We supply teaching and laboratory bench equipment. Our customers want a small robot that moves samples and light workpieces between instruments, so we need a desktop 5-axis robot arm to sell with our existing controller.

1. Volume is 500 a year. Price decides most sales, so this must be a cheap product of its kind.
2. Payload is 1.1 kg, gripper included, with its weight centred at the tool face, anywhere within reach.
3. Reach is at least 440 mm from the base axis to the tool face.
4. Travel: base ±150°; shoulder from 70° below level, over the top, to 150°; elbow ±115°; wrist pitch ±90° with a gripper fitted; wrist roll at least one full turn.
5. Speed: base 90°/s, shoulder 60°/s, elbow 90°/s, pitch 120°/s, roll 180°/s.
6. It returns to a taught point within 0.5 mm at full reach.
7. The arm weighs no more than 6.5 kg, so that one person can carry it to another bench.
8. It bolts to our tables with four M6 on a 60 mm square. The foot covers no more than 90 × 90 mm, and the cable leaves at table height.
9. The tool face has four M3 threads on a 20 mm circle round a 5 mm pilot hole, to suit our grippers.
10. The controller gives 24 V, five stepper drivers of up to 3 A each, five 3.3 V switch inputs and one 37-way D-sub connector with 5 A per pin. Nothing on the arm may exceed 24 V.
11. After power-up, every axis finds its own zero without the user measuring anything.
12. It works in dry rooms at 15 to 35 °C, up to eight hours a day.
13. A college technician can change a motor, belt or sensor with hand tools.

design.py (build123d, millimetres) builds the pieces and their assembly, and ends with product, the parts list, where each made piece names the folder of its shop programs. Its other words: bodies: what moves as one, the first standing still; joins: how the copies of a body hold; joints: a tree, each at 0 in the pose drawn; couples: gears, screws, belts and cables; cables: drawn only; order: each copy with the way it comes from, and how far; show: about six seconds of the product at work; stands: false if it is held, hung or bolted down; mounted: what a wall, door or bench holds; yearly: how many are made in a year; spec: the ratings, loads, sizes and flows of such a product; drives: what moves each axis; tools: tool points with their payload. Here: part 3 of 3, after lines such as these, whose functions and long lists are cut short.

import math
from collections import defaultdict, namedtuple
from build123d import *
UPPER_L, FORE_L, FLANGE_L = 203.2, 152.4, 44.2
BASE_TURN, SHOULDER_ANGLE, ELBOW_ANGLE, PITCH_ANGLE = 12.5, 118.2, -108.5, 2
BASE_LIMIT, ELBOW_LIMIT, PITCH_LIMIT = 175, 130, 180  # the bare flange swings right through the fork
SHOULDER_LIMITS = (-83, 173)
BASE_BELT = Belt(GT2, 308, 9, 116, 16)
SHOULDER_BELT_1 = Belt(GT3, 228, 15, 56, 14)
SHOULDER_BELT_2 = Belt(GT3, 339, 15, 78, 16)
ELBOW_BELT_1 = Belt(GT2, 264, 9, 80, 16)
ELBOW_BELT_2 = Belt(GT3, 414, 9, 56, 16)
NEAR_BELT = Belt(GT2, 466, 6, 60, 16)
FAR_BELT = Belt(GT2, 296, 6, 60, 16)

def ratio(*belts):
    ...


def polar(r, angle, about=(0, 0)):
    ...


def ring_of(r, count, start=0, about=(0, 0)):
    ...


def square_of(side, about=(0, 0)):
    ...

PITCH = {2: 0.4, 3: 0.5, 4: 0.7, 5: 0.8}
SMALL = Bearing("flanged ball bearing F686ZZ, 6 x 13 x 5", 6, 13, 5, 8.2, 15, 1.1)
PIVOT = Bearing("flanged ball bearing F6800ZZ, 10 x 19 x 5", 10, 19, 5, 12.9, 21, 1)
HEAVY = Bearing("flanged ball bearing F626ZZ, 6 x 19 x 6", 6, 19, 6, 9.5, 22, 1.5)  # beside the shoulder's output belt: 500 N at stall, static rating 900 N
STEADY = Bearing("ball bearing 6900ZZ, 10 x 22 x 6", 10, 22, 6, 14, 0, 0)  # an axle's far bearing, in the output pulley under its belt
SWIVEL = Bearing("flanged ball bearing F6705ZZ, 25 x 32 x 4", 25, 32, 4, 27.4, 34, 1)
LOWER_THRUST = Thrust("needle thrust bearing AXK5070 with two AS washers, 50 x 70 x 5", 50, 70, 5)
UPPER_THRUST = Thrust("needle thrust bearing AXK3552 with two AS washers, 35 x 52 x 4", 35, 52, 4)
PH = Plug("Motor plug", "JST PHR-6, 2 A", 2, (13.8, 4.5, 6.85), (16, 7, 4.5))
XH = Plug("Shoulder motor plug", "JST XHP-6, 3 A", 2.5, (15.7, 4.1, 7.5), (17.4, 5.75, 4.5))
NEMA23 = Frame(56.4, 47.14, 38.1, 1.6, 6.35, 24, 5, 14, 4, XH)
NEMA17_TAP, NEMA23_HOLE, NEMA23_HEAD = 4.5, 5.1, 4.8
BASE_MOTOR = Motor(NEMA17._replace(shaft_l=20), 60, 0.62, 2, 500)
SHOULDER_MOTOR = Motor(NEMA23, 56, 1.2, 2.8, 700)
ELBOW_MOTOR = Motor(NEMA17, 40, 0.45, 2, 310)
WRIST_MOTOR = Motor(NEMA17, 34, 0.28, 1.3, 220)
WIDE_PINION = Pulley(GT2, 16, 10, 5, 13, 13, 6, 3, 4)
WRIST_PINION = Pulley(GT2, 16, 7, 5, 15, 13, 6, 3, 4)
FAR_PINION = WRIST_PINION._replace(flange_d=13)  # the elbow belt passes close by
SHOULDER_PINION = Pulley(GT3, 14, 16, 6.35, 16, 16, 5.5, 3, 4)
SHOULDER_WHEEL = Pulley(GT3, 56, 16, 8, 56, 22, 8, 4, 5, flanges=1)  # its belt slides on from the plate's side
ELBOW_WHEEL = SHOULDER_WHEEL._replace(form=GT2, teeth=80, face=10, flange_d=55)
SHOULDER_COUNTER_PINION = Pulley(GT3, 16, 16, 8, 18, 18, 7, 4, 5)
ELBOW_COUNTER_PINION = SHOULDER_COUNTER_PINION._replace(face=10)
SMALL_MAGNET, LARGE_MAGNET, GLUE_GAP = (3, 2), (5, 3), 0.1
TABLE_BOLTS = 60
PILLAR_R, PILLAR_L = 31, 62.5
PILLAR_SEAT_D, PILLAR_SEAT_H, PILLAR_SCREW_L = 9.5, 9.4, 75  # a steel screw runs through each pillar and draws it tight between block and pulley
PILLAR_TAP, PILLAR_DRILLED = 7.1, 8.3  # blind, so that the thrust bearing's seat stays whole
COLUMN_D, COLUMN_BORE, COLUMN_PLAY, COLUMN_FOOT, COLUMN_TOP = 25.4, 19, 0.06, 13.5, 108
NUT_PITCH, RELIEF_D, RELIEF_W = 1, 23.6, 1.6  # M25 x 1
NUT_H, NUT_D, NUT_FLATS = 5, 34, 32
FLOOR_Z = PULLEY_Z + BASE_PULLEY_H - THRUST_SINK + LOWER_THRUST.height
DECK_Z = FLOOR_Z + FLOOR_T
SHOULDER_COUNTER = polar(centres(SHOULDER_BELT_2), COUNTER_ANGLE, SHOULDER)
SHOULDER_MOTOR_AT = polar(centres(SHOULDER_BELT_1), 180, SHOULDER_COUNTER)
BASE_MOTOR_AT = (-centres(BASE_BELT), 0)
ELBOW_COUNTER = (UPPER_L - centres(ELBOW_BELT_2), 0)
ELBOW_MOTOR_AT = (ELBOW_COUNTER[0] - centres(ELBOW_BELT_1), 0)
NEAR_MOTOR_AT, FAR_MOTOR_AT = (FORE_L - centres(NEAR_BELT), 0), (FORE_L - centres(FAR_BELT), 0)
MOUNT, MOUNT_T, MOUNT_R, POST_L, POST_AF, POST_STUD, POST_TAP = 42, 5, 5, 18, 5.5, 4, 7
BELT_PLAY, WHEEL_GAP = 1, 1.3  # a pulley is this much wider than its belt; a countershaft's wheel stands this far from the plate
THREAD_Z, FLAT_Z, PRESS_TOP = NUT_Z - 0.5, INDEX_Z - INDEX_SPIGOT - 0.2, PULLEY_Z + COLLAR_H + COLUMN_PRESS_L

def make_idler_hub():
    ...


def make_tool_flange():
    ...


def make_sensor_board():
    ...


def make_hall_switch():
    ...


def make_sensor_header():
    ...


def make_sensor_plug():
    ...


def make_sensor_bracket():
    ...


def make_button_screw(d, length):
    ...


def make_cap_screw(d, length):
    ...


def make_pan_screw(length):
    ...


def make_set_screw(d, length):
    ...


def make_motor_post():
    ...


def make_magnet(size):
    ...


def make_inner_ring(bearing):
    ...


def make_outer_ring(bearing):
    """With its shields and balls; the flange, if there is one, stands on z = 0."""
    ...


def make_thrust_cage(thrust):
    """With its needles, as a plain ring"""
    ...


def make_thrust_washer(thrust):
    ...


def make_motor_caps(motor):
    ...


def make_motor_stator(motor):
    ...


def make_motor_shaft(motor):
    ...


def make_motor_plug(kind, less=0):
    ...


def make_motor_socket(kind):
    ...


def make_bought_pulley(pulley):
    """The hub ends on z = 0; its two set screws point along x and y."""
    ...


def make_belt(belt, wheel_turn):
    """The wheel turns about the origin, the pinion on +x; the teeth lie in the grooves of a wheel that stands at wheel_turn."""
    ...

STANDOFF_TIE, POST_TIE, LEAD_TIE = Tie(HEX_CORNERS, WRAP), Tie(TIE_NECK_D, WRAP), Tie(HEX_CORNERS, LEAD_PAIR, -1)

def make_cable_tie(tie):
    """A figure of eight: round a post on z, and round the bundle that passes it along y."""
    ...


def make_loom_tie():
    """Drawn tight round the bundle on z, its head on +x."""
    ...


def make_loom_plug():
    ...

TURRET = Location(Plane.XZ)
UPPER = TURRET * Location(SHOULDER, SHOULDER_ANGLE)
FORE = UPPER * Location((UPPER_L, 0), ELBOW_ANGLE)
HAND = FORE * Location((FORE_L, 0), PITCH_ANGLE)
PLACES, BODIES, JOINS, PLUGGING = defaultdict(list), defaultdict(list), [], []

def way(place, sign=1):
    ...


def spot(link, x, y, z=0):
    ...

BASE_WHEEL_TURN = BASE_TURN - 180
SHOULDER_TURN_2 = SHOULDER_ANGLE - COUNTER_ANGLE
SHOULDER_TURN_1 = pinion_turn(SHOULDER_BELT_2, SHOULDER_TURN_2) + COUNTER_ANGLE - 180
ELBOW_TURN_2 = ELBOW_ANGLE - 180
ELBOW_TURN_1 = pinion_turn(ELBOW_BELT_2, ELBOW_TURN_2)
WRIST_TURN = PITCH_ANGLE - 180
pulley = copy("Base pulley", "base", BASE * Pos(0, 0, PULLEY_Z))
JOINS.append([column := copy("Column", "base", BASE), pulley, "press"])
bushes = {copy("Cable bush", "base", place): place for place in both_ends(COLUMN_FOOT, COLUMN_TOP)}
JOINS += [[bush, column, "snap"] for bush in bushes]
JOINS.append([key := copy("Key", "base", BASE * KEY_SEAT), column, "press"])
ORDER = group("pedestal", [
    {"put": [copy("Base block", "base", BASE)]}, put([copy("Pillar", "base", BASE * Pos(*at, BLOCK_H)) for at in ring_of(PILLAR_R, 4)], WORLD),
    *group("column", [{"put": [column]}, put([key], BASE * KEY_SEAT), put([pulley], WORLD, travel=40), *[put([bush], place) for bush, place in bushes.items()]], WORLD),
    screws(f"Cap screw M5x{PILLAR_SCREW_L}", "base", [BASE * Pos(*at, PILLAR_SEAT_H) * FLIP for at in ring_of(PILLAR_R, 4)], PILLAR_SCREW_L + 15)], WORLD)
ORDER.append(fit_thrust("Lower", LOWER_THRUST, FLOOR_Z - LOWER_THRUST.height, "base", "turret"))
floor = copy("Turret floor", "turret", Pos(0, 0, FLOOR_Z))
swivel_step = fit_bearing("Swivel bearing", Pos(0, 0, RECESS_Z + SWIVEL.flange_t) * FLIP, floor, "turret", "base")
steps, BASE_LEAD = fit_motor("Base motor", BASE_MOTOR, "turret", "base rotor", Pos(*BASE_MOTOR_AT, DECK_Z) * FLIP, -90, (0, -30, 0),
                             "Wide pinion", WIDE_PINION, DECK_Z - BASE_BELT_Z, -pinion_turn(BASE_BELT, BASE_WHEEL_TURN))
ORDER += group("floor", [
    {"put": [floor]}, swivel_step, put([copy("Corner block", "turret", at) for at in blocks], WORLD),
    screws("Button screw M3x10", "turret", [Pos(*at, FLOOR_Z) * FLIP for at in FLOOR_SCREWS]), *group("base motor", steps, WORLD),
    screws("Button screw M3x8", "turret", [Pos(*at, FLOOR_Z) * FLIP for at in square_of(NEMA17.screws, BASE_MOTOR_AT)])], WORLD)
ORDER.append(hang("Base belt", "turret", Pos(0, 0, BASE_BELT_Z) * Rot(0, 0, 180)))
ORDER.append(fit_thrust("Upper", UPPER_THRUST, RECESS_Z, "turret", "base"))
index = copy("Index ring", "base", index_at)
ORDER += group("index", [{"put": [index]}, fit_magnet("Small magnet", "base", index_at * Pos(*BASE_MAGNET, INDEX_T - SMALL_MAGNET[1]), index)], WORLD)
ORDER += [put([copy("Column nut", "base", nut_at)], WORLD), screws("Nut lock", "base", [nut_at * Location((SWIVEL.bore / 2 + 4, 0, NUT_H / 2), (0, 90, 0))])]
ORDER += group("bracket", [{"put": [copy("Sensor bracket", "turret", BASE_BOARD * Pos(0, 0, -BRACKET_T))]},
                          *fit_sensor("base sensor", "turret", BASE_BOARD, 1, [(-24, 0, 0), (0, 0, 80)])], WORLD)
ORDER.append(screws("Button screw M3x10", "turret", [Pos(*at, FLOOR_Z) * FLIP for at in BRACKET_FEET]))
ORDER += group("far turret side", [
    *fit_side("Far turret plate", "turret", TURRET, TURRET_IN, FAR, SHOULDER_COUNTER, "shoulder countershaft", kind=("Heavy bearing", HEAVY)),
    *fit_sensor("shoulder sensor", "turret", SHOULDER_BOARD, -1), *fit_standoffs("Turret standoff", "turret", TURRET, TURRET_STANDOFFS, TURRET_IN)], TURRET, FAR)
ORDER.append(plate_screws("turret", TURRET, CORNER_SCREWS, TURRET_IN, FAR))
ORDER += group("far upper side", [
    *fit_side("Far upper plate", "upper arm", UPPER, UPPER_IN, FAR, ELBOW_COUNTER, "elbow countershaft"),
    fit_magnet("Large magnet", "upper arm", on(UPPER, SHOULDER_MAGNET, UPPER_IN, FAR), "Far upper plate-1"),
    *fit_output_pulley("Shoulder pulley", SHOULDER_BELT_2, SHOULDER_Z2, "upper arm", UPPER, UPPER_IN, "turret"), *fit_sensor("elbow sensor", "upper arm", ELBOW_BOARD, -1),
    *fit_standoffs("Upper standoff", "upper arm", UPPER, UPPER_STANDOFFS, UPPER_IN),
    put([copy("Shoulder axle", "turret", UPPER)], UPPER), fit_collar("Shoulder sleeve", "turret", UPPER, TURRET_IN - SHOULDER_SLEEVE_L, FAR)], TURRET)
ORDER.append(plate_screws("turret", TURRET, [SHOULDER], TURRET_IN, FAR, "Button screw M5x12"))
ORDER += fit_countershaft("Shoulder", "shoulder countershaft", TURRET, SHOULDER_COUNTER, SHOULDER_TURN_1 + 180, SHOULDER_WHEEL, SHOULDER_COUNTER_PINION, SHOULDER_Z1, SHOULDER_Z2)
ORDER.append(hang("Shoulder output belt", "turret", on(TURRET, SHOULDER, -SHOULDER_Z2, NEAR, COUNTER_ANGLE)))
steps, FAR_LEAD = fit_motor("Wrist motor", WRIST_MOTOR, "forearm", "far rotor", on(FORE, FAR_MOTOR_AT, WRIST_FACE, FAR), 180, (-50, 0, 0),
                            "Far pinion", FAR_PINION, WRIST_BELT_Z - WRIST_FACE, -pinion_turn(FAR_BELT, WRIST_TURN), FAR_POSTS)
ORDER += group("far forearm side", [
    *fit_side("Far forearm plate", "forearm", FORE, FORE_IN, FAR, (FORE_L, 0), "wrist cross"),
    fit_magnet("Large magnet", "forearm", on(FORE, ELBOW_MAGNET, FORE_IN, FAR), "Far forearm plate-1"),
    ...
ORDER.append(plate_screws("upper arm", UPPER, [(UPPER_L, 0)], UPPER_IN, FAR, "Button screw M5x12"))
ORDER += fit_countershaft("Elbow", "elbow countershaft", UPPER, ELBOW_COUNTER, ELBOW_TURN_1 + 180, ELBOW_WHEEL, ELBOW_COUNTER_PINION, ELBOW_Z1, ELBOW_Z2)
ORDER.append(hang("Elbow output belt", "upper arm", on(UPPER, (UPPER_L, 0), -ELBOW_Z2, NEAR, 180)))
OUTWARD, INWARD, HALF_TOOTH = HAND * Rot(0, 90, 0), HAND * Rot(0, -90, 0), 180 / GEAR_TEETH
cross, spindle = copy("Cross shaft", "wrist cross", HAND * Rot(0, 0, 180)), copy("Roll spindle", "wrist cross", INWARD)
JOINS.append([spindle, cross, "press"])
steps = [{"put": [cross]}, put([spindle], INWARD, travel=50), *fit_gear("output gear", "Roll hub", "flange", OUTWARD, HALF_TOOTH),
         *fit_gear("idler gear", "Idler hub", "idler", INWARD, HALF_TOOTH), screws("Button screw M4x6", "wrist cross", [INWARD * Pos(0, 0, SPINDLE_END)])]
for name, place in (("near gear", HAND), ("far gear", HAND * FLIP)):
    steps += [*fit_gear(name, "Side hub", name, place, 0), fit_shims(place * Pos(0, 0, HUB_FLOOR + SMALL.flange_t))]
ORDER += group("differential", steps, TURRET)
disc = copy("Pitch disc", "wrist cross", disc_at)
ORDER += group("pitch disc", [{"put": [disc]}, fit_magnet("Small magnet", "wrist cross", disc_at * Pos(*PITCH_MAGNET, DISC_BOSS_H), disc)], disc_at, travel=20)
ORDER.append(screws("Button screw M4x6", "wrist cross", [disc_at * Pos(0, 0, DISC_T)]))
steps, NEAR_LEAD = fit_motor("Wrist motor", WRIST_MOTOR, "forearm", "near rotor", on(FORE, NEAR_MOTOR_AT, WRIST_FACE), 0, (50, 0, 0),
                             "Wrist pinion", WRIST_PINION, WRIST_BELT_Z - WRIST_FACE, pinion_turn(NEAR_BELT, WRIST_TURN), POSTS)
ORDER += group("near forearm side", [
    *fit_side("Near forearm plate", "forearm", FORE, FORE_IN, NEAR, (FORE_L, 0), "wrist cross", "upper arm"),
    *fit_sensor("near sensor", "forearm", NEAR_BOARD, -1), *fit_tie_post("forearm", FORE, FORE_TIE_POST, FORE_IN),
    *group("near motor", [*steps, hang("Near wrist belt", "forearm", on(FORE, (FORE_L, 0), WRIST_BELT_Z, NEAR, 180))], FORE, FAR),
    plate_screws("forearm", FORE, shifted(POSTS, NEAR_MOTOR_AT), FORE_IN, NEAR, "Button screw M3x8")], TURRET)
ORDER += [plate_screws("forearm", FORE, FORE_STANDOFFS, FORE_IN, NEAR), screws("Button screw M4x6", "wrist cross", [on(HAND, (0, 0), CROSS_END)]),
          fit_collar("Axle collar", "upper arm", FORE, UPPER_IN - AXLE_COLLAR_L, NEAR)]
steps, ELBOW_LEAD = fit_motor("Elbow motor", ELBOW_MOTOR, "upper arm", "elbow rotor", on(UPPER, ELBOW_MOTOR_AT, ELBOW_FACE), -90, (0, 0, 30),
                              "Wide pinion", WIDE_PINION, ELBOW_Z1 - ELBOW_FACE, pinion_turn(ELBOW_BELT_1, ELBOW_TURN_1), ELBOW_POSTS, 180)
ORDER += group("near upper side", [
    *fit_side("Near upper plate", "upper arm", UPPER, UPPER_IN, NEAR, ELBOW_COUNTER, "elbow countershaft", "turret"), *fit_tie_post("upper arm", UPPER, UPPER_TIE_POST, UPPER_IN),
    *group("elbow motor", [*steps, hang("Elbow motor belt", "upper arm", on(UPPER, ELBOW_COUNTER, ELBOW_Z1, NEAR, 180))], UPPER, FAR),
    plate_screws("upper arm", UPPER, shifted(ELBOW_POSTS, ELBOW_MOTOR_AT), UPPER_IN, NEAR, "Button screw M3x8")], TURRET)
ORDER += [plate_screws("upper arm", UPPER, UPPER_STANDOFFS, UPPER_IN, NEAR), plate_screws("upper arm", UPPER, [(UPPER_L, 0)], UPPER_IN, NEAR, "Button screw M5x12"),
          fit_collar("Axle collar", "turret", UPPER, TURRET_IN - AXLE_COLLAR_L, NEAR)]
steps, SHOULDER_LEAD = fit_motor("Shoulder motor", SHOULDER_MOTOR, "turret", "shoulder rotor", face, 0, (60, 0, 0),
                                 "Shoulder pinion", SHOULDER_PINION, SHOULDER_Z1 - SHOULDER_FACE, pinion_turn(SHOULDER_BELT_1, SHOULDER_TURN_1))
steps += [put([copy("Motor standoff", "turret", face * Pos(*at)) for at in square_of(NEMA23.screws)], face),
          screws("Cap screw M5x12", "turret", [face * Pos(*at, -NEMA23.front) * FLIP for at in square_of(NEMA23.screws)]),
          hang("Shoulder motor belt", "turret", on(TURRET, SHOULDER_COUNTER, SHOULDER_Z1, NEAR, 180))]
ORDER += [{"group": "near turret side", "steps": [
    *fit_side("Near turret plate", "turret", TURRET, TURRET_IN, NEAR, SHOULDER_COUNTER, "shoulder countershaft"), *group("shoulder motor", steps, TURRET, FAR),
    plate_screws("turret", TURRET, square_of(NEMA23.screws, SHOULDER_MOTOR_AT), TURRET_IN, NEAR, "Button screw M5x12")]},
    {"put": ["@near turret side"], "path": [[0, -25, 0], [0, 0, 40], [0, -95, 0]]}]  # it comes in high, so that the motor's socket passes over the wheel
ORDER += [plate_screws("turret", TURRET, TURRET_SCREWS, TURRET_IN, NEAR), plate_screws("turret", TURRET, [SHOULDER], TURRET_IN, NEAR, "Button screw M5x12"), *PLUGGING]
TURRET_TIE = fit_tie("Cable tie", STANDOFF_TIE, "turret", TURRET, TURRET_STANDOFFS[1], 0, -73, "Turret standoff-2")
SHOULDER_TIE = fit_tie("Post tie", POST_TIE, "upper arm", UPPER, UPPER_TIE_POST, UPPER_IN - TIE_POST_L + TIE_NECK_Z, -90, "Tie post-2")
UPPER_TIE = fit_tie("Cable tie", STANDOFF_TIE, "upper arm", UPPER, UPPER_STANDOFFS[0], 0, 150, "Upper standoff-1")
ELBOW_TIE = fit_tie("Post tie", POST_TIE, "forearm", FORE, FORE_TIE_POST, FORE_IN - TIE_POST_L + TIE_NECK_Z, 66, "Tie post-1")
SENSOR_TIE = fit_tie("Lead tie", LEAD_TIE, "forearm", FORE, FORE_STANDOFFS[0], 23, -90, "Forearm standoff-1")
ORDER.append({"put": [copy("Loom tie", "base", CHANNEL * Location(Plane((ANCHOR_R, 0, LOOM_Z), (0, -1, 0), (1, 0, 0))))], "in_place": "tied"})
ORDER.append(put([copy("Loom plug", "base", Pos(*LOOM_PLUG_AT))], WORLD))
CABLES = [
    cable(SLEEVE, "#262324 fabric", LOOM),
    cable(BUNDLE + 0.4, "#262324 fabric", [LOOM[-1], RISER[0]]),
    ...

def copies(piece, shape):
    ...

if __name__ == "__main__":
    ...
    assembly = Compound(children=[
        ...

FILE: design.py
        *copies("Idler hub", make_idler_hub()),  # Idler hub
        *copies("Tool flange", make_tool_flange()),  # Tool flange
        *copies("Sensor board", make_sensor_board()),  # Sensor board
        *copies("Hall switch", make_hall_switch()),  # Hall switch
        *copies("Sensor header", make_sensor_header()),  # Sensor header
        *copies("Sensor plug", make_sensor_plug()),  # Sensor plug
        *copies("Sensor bracket", make_sensor_bracket()),  # Sensor bracket
        *copies("Motor post", make_motor_post()),  # Motor post
        *copies("Motor plug", make_motor_plug(PH)),  # Motor plug
        *copies("Shoulder motor plug", make_motor_plug(XH)),  # Shoulder motor plug
        *copies("Cable tie", make_cable_tie(STANDOFF_TIE)),  # Cable tie
        *copies("Post tie", make_cable_tie(POST_TIE)),  # Post tie
        *copies("Lead tie", make_cable_tie(LEAD_TIE)),  # Lead tie
        *copies("Loom tie", make_loom_tie()),  # Loom tie
        *copies("Loom plug", make_loom_plug()),  # Loom plug
        *copies("Base motor caps", make_motor_caps(BASE_MOTOR)),  # Base motor caps
        *copies("Base motor stator", make_motor_stator(BASE_MOTOR)),  # Base motor stator
        *copies("Base motor shaft", make_motor_shaft(BASE_MOTOR)),  # Base motor shaft
        *copies("Base motor socket", make_motor_socket(PH)),  # Base motor socket
        *copies("Shoulder motor caps", make_motor_caps(SHOULDER_MOTOR)),  # Shoulder motor caps
        *copies("Shoulder motor stator", make_motor_stator(SHOULDER_MOTOR)),  # Shoulder motor stator
        *copies("Shoulder motor shaft", make_motor_shaft(SHOULDER_MOTOR)),  # Shoulder motor shaft
        *copies("Shoulder motor socket", make_motor_socket(XH)),  # Shoulder motor socket
        *copies("Elbow motor caps", make_motor_caps(ELBOW_MOTOR)),  # Elbow motor caps
        *copies("Elbow motor stator", make_motor_stator(ELBOW_MOTOR)),  # Elbow motor stator
        *copies("Elbow motor shaft", make_motor_shaft(ELBOW_MOTOR)),  # Elbow motor shaft
        *copies("Elbow motor socket", make_motor_socket(PH)),  # Elbow motor socket
        *copies("Wrist motor caps", make_motor_caps(WRIST_MOTOR)),  # Wrist motor caps
        *copies("Wrist motor stator", make_motor_stator(WRIST_MOTOR)),  # Wrist motor stator
        *copies("Wrist motor shaft", make_motor_shaft(WRIST_MOTOR)),  # Wrist motor shaft
        *copies("Wrist motor socket", make_motor_socket(PH)),  # Wrist motor socket
        *copies("Wide pinion", make_bought_pulley(WIDE_PINION)),  # Wide pinion
        *copies("Wrist pinion", make_bought_pulley(WRIST_PINION)),  # Wrist pinion
        *copies("Far pinion", make_bought_pulley(FAR_PINION)),  # Far pinion
        *copies("Shoulder pinion", make_bought_pulley(SHOULDER_PINION)),  # Shoulder pinion
        *copies("Shoulder counter wheel", make_bought_pulley(SHOULDER_WHEEL)),  # Shoulder counter wheel
        *copies("Shoulder counter pinion", make_bought_pulley(SHOULDER_COUNTER_PINION)),  # Shoulder counter pinion
        *copies("Elbow counter wheel", make_bought_pulley(ELBOW_WHEEL)),  # Elbow counter wheel
        *copies("Elbow counter pinion", make_bought_pulley(ELBOW_COUNTER_PINION)),  # Elbow counter pinion

        *copies("Base belt", make_belt(BASE_BELT, BASE_WHEEL_TURN)),  # Base belt
        *copies("Shoulder motor belt", make_belt(SHOULDER_BELT_1, SHOULDER_TURN_1)),  # Shoulder motor belt
        *copies("Shoulder output belt", make_belt(SHOULDER_BELT_2, SHOULDER_TURN_2)),  # Shoulder output belt
        *copies("Elbow motor belt", make_belt(ELBOW_BELT_1, ELBOW_TURN_1)),  # Elbow motor belt
        *copies("Elbow output belt", make_belt(ELBOW_BELT_2, ELBOW_TURN_2)),  # Elbow output belt
        *copies("Near wrist belt", make_belt(NEAR_BELT, WRIST_TURN)),  # Near wrist belt
        *copies("Far wrist belt", make_belt(FAR_BELT, WRIST_TURN)),  # Far wrist belt
        *copies("Small bearing outer ring", make_outer_ring(SMALL)),  # Small bearing outer ring
        *copies("Small bearing inner ring", make_inner_ring(SMALL)),  # Small bearing inner ring
        *copies("Heavy bearing outer ring", make_outer_ring(HEAVY)),  # Heavy bearing outer ring
        *copies("Heavy bearing inner ring", make_inner_ring(HEAVY)),  # Heavy bearing inner ring
        *copies("Pivot bearing outer ring", make_outer_ring(PIVOT)),  # Pivot bearing outer ring
        *copies("Pivot bearing inner ring", make_inner_ring(PIVOT)),  # Pivot bearing inner ring
        *copies("Steady bearing outer ring", make_outer_ring(STEADY)),  # Steady bearing outer ring
        *copies("Steady bearing inner ring", make_inner_ring(STEADY)),  # Steady bearing inner ring
        *copies("Swivel bearing outer ring", make_outer_ring(SWIVEL)),  # Swivel bearing outer ring
        *copies("Swivel bearing inner ring", make_inner_ring(SWIVEL)),  # Swivel bearing inner ring
        *copies("Lower thrust cage", make_thrust_cage(LOWER_THRUST)),  # Lower thrust cage
        *copies("Lower thrust washer", make_thrust_washer(LOWER_THRUST)),  # Lower thrust washer
        *copies("Upper thrust cage", make_thrust_cage(UPPER_THRUST)),  # Upper thrust cage
        *copies("Upper thrust washer", make_thrust_washer(UPPER_THRUST)),  # Upper thrust washer
        *copies("Small magnet", make_magnet(SMALL_MAGNET)),  # Small magnet
        *copies("Large magnet", make_magnet(LARGE_MAGNET)),  # Large magnet
        *copies("Button screw M3x8", make_button_screw(3, 8)),  # Button screw M3x8
        *copies("Button screw M3x10", make_button_screw(3, 10)),  # Button screw M3x10
        *copies("Button screw M4x6", make_button_screw(4, 6)),  # Button screw M4x6
        *copies("Button screw M4x12", make_button_screw(4, 12)),  # Button screw M4x12
        *copies("Button screw M5x12", make_button_screw(5, 12)),  # Button screw M5x12
        *copies("Cap screw M3x10", make_cap_screw(3, 10)),  # Cap screw M3x10
        *copies("Cap screw M3x20", make_cap_screw(3, 20)),  # Cap screw M3x20
        *copies("Cap screw M5x12", make_cap_screw(5, 12)),  # Cap screw M5x12
        *copies("Cap screw M5x75", make_cap_screw(5, PILLAR_SCREW_L)),  # Cap screw M5x75
        *copies("Nut lock", make_set_screw(3, 4)),  # Nut lock
        *copies("Set screw M3x4", make_set_screw(3, 4)),  # Set screw M3x4
        *copies("Set screw M4x5", make_set_screw(4, 5)),  # Set screw M4x5
        *copies("Pan screw M2x4", make_pan_screw(4)),  # Pan screw M2x4
    ])

ALUMINIUM, STAINLESS, ALLOY_STEEL = "aluminium 6061-T6", "stainless steel 303", "alloy steel 42CrMo4"
BLACK, BRIGHT = "#2b2b2d anodised", "aluminium"


def thread(d, start, end, male=False, pitch=None):
    return {"male": male, "d": d, "pitch": pitch or PITCH[d], "from": list(start), "to": list(end)}


def made(names, material, finish, **more):
    return {name: {"folder": name.lower().replace(" ", "_"), "material": material, "finish": finish, **more} for name in names}


def bought(name, material, finish, **more):
    return {"bought": name, "material": material, "finish": finish, **more}


def motor_pieces(name, motor, caps_finish):
    frame, size = motor.frame, 23 if motor.frame == NEMA23 else 17
    unit = f"NEMA stepper motor {size}, {frame.side:.0f} x {motor.length}, D shaft {frame.shaft}, {motor.torque} N m, {motor.amps} A, with a socket for {frame.plug.name.split(',')[0]}"
    caps, shaft = {17: (53, 4), 23: (106, 6)}[size]
    taps = [thread(3, (*at, 0), (*at, -NEMA17_TAP)) for at in square_of(frame.screws) if size == 17]
    return {name + " caps": bought(unit, "die-cast aluminium", caps_finish, grams=caps, threads=taps),
            name + " stator": bought(unit, "laminated steel", "black paint", grams=motor.grams - caps - shaft),
            name + " shaft": bought(unit, STAINLESS, "ground steel", grams=shaft), name + " socket": bought(unit, "PA6", "white plastic", grams=0.4)}


def pulley_piece(pulley):
    taps = [thread(pulley.screw, (*polar(pulley.bore / 2, a), pulley.hub_l / 2), (*polar(pulley.hub_d / 2, a), pulley.hub_l / 2)) for a in (0, 90)]
    name = f"timing pulley {pulley.form.name}, {pulley.teeth} teeth, {pulley.face - BELT_PLAY} mm belt, bore {pulley.bore}, {('one flange', 'flanges')[pulley.flanges - 1]} {pulley.flange_d}"
    return bought(name, *(("steel C45", "zinc steel") if pulley in (SHOULDER_COUNTER_PINION, ELBOW_COUNTER_PINION) else ("aluminium 6061", BRIGHT)), threads=taps)


def belt_piece(belt):
    return bought(f"timing belt {belt.length}-{belt.form.name}, {belt.width} wide, endless, glass-fibre cords", "rubber", "black rubber", flexible=True)


def hinge(name, parent, child, link, at=(0, 0), sign=1, limits=None, pose=0):
    joint = {"name": name, "type": "hinge", "on": parent, "moves": child, "at": spot(link, *at), "axis": way(link, sign)}
    return joint | ({"range": [round(v - pose, 1) for v in limits]} if limits else {})


def belted(follows, drive, pinion, wheel, belt):
    return {"follows": follows, "drive": drive, "between": [pinion, wheel], "belt": belt}


def drive(joint, motor_name, number, motor, gearing, stages, speed, **more):
    """A stepper is rated at half of its holding torque; each stage loses 2 %."""
    peak = motor.torque * gearing * 0.98 ** stages
    return {"joint": joint, "by": [f"{motor_name} caps-{number}", f"{motor_name} shaft-{number}"], "rated": math.floor(5 * peak) / 10,
            "peak": math.floor(10 * peak) / 10, "speed": speed, "brake": False, **more}


SCREW_STANDARDS = {"Button": "ISO7380", "Cap": "ISO4762", "Set": "ISO4026", "Pan": "ISO7045"}

product = {
    "name": "Five-axis desktop robot arm",
    "yearly": 500,
    "pieces": {
        **made(["Base block", "Turret floor", "Near turret plate", "Far turret plate", "Near upper plate", "Far upper plate", "Near forearm plate", "Far forearm plate",
                "Roll hub", "Idler hub", "Pitch disc", "Sensor bracket"], ALUMINIUM, BLACK),
        **made(["Pillar", "Turret standoff", "Upper standoff", "Forearm standoff", "Tie post", "Shoulder pulley", "Elbow pulley", "Wrist pulley", "Side hub", "Tool flange"], ALUMINIUM, BRIGHT),
        **made(["Corner block"], "mild steel S235", "zinc steel"),
        **made(["Motor mount"], "mild steel S235", "blackened steel"),
        **made(["Shoulder countershaft", "Elbow countershaft"], ALLOY_STEEL, "zinc steel"),
        **made(["Motor standoff"], "free-cutting steel 11SMnPb30", "zinc steel"),
        **made(["Cable bush"], "acetal (POM)", "black plastic"),
        **made(["Base pulley"], ALUMINIUM, BRIGHT, threads=[thread(5, (*at, 0), (*at, PILLAR_TAP)) for at in ring_of(PILLAR_R, 4)]),
        **made(["Column"], STAINLESS, "stainless steel", threads=[thread(SWIVEL.bore, (0, 0, THREAD_Z), (0, 0, COLUMN_TOP), True, NUT_PITCH)]),
        **made(["Index ring"], "brass C360", "brass"),
        **made(["Column nut"], "brass C360", "brass", threads=[thread(SWIVEL.bore, (0, 0, 0), (0, 0, NUT_H), False, NUT_PITCH)]),
        **made(["Shoulder axle", "Elbow axle", "Axle collar", "Shoulder sleeve", "Elbow sleeve", "Cross shaft", "Roll spindle"], STAINLESS, "stainless steel"),
        **made(["Mitre gear"], "acetal (POM)", "black plastic"),
        **made(["Sensor board"], "FR4", "#c9d3cf plastic"),
        "Hall switch": bought("Hall switch DRV5033AJ, TO-92, 3.3 V", "epoxy", "grey plastic", grams=0.2),
        "Sensor header": bought("pin header 1 x 3, 2.54, right-angled, polarised, with friction lock", "PA6", "grey plastic", grams=0.2),
        "Sensor plug": bought("keyed crimp housing 1 x 3, 2.54, with contacts", "PA6", "light grey plastic", grams=0.4),
        "Nut lock": bought("brass-tipped set screw M3 x 4", "steel", "blackened steel", threads=[thread(3, (0, 0, 0), (0, 0, -4), True)]),
        "Motor post": bought("male-female hexagon standoff M3 x 18 + 4, 5.5 across flats, nickel-plated brass", "brass", "nickel",
                             threads=[thread(3, (0, 0, 0), (0, 0, -POST_STUD), True), thread(3, (0, 0, POST_L), (0, 0, POST_L - POST_TAP))]),
        **{kind.piece: bought("keyed plug " + kind.name, "PA6", "white plastic", grams=0.6) for kind in (PH, XH)},
        "Key": bought("parallel key DIN 6885 A 3 x 3 x 6", "steel C45", "bright steel"),
        "Gear sleeve": bought("headed, knurled compression limiter for M3, 3.2 x 4.8 x 4", "steel", "zinc steel"),
        "Shim pack": bought("shim rings 6 x 8, stainless, a pack of about 1 mm in steps of 0.02", "stainless steel 304", "stainless steel"),
        **{name: bought("cable tie 100 x 2.5", "PA6", "black plastic") for name in ("Cable tie", "Post tie", "Lead tie")},
        "Loom tie": bought("cable tie 200 x 4.8", "PA6", "black plastic"),
        "Loom plug": bought("D-sub plug, 37 pins, 5 A, in a die-cast hood", "zinc", "nickel", grams=95),
        **motor_pieces("Base motor", BASE_MOTOR, BRIGHT), **motor_pieces("Shoulder motor", SHOULDER_MOTOR, BRIGHT),
        **motor_pieces("Elbow motor", ELBOW_MOTOR, "dark grey paint"), **motor_pieces("Wrist motor", WRIST_MOTOR, BRIGHT),
        "Wide pinion": pulley_piece(WIDE_PINION), "Wrist pinion": pulley_piece(WRIST_PINION), "Far pinion": pulley_piece(FAR_PINION),
        "Shoulder pinion": pulley_piece(SHOULDER_PINION), "Shoulder counter wheel": pulley_piece(SHOULDER_WHEEL), "Elbow counter wheel": pulley_piece(ELBOW_WHEEL),
        "Shoulder counter pinion": pulley_piece(SHOULDER_COUNTER_PINION), "Elbow counter pinion": pulley_piece(ELBOW_COUNTER_PINION),
        "Base belt": belt_piece(BASE_BELT), "Shoulder motor belt": belt_piece(SHOULDER_BELT_1), "Shoulder output belt": belt_piece(SHOULDER_BELT_2),
        "Elbow motor belt": belt_piece(ELBOW_BELT_1), "Elbow output belt": belt_piece(ELBOW_BELT_2), "Near wrist belt": belt_piece(NEAR_BELT), "Far wrist belt": belt_piece(FAR_BELT),
        **{f"{name} bearing {ring} ring": bought(bearing.name, "bearing steel 100Cr6", "bright steel")
           for name, bearing in (("Small", SMALL), ("Heavy", HEAVY), ("Pivot", PIVOT), ("Steady", STEADY), ("Swivel", SWIVEL)) for ring in ("outer", "inner")},
        **{f"{name} thrust {part}": bought(thrust.name, "bearing steel 100Cr6", "blackened steel" if part == "cage" else "bright steel", grams=grams)
           for name, thrust, both in (("Lower", LOWER_THRUST, (23, 14)), ("Upper", UPPER_THRUST, (10, 9))) for part, grams in zip(("cage", "washer"), both)},
        "Small magnet": {"bought": "MAGNET %dx%d" % SMALL_MAGNET}, "Large magnet": {"bought": "MAGNET %dx%d" % LARGE_MAGNET},
        **{name: {"bought": f"{SCREW_STANDARDS[name.split()[0]]} {name.split()[-1]}", "finish": "zinc steel" if name.startswith("Pan") else "blackened steel"}
           for name in PLACES if " screw M" in name},
    },
    "bodies": dict(BODIES),
    "joins": JOINS,
    "joints": [
        hinge("base", "base", "turret", Pos(0, 0, FLOOR_Z), limits=(-BASE_LIMIT, BASE_LIMIT), pose=-BASE_TURN),
        hinge("shoulder", "turret", "upper arm", UPPER, limits=SHOULDER_LIMITS, pose=SHOULDER_ANGLE),
        hinge("elbow", "upper arm", "forearm", FORE, limits=(-ELBOW_LIMIT, ELBOW_LIMIT), pose=ELBOW_ANGLE),
        hinge("pitch", "forearm", "wrist cross", HAND, limits=(-PITCH_LIMIT, PITCH_LIMIT), pose=PITCH_ANGLE),
        hinge("roll", "wrist cross", "flange", OUTWARD),
        hinge("base rotor", "turret", "base rotor", Pos(0, 0, DECK_Z), BASE_MOTOR_AT),
        hinge("shoulder countershaft", "turret", "shoulder countershaft", TURRET, SHOULDER_COUNTER),
        hinge("shoulder rotor", "turret", "shoulder rotor", TURRET, SHOULDER_MOTOR_AT),
        hinge("elbow countershaft", "upper arm", "elbow countershaft", UPPER, ELBOW_COUNTER),
        hinge("elbow rotor", "upper arm", "elbow rotor", UPPER, ELBOW_MOTOR_AT),
        hinge("near gear", "wrist cross", "near gear", HAND),
        hinge("far gear", "wrist cross", "far gear", HAND),
        hinge("idler", "wrist cross", "idler", OUTWARD),
        hinge("near rotor", "forearm", "near rotor", FORE, NEAR_MOTOR_AT),
        hinge("far rotor", "forearm", "far rotor", FORE, FAR_MOTOR_AT),
    ],
    "couples": [
        # the pulley stands still and the motor rides round it, so the rotor turns against the joint
        belted("base rotor", "base", "Wide pinion-1", "Base pulley-1", "Base belt-1") | {"ratio": -ratio(BASE_BELT)},
        belted("shoulder countershaft", "shoulder", "Shoulder counter pinion-1", "Shoulder pulley-1", "Shoulder output belt-1"),
        belted("shoulder rotor", "shoulder countershaft", "Shoulder pinion-1", "Shoulder counter wheel-1", "Shoulder motor belt-1"),
        belted("elbow countershaft", "elbow", "Elbow counter pinion-1", "Elbow pulley-1", "Elbow output belt-1"),
        belted("elbow rotor", "elbow countershaft", "Wide pinion-2", "Elbow counter wheel-1", "Elbow motor belt-1"),
        {"follows": "near gear", "drive": "roll", "ratio": -1, "between": ["Mitre gear-3", "Mitre gear-1"]},
        {"follows": "far gear", "drive": "roll", "ratio": 1, "between": ["Mitre gear-4", "Mitre gear-1"]},
        {"follows": "idler", "drive": "near gear", "ratio": 1, "between": ["Mitre gear-2", "Mitre gear-3"]},
        belted("near rotor", "near gear", "Wrist pinion-1", "Wrist pulley-1", "Near wrist belt-1"),
        belted("far rotor", "far gear", "Far pinion-1", "Wrist pulley-2", "Far wrist belt-1"),
    ],
    "drives": [
        drive("base", "Base motor", 1, BASE_MOTOR, ratio(BASE_BELT), 1, 90),
        drive("shoulder", "Shoulder motor", 1, SHOULDER_MOTOR, ratio(SHOULDER_BELT_1, SHOULDER_BELT_2), 2, 60),
        drive("elbow", "Elbow motor", 1, ELBOW_MOTOR, ratio(ELBOW_BELT_1, ELBOW_BELT_2), 2, 90),
        # both wrist motors share each wrist axis: the same way they pitch, opposite ways they roll; "by" names one of them
        drive("pitch", "Wrist motor", 2, WRIST_MOTOR, 2 * ratio(NEAR_BELT), 2, 120, **{"with": "roll"}),
        drive("roll", "Wrist motor", 1, WRIST_MOTOR, 2 * ratio(FAR_BELT), 2, 180, **{"with": "pitch"}),
    ],
    "tools": [{"on": "Tool flange-1", "at": spot(HAND, FLANGE_L, 0), "payload_kg": 1.1}],
    "cables": CABLES,
    "order": ORDER,
    "show": [
        {"move": {"base": -45, "shoulder": -88, "elbow": 38, "pitch": -52}, "seconds": 1.6},
        {"move": {"shoulder": -55, "elbow": 45, "pitch": -92, "roll": 90}, "seconds": 0.9},
        {"move": {"base": 55, "roll": 200}, "seconds": 1.3},
        {"move": {"shoulder": -92, "elbow": 50, "pitch": -60}, "seconds": 0.9},
        {"move": {"base": 0, "shoulder": -35, "elbow": 70, "pitch": 45, "roll": 0}, "seconds": 1.3},
        {"move": {"shoulder": 0, "elbow": 0, "pitch": 0}, "seconds": 0.9},
    ],
    "stands": False,
    "mounted": ["Base block-1"],
    "spec": {"grams": 5500, "volts": 24, "mates": [["Base block-1", f"holes {TABLE_BOLTS}"], ["Tool flange-1", "PCD 20"], ["Motor mount-1", "NEMA 17"]]},
}
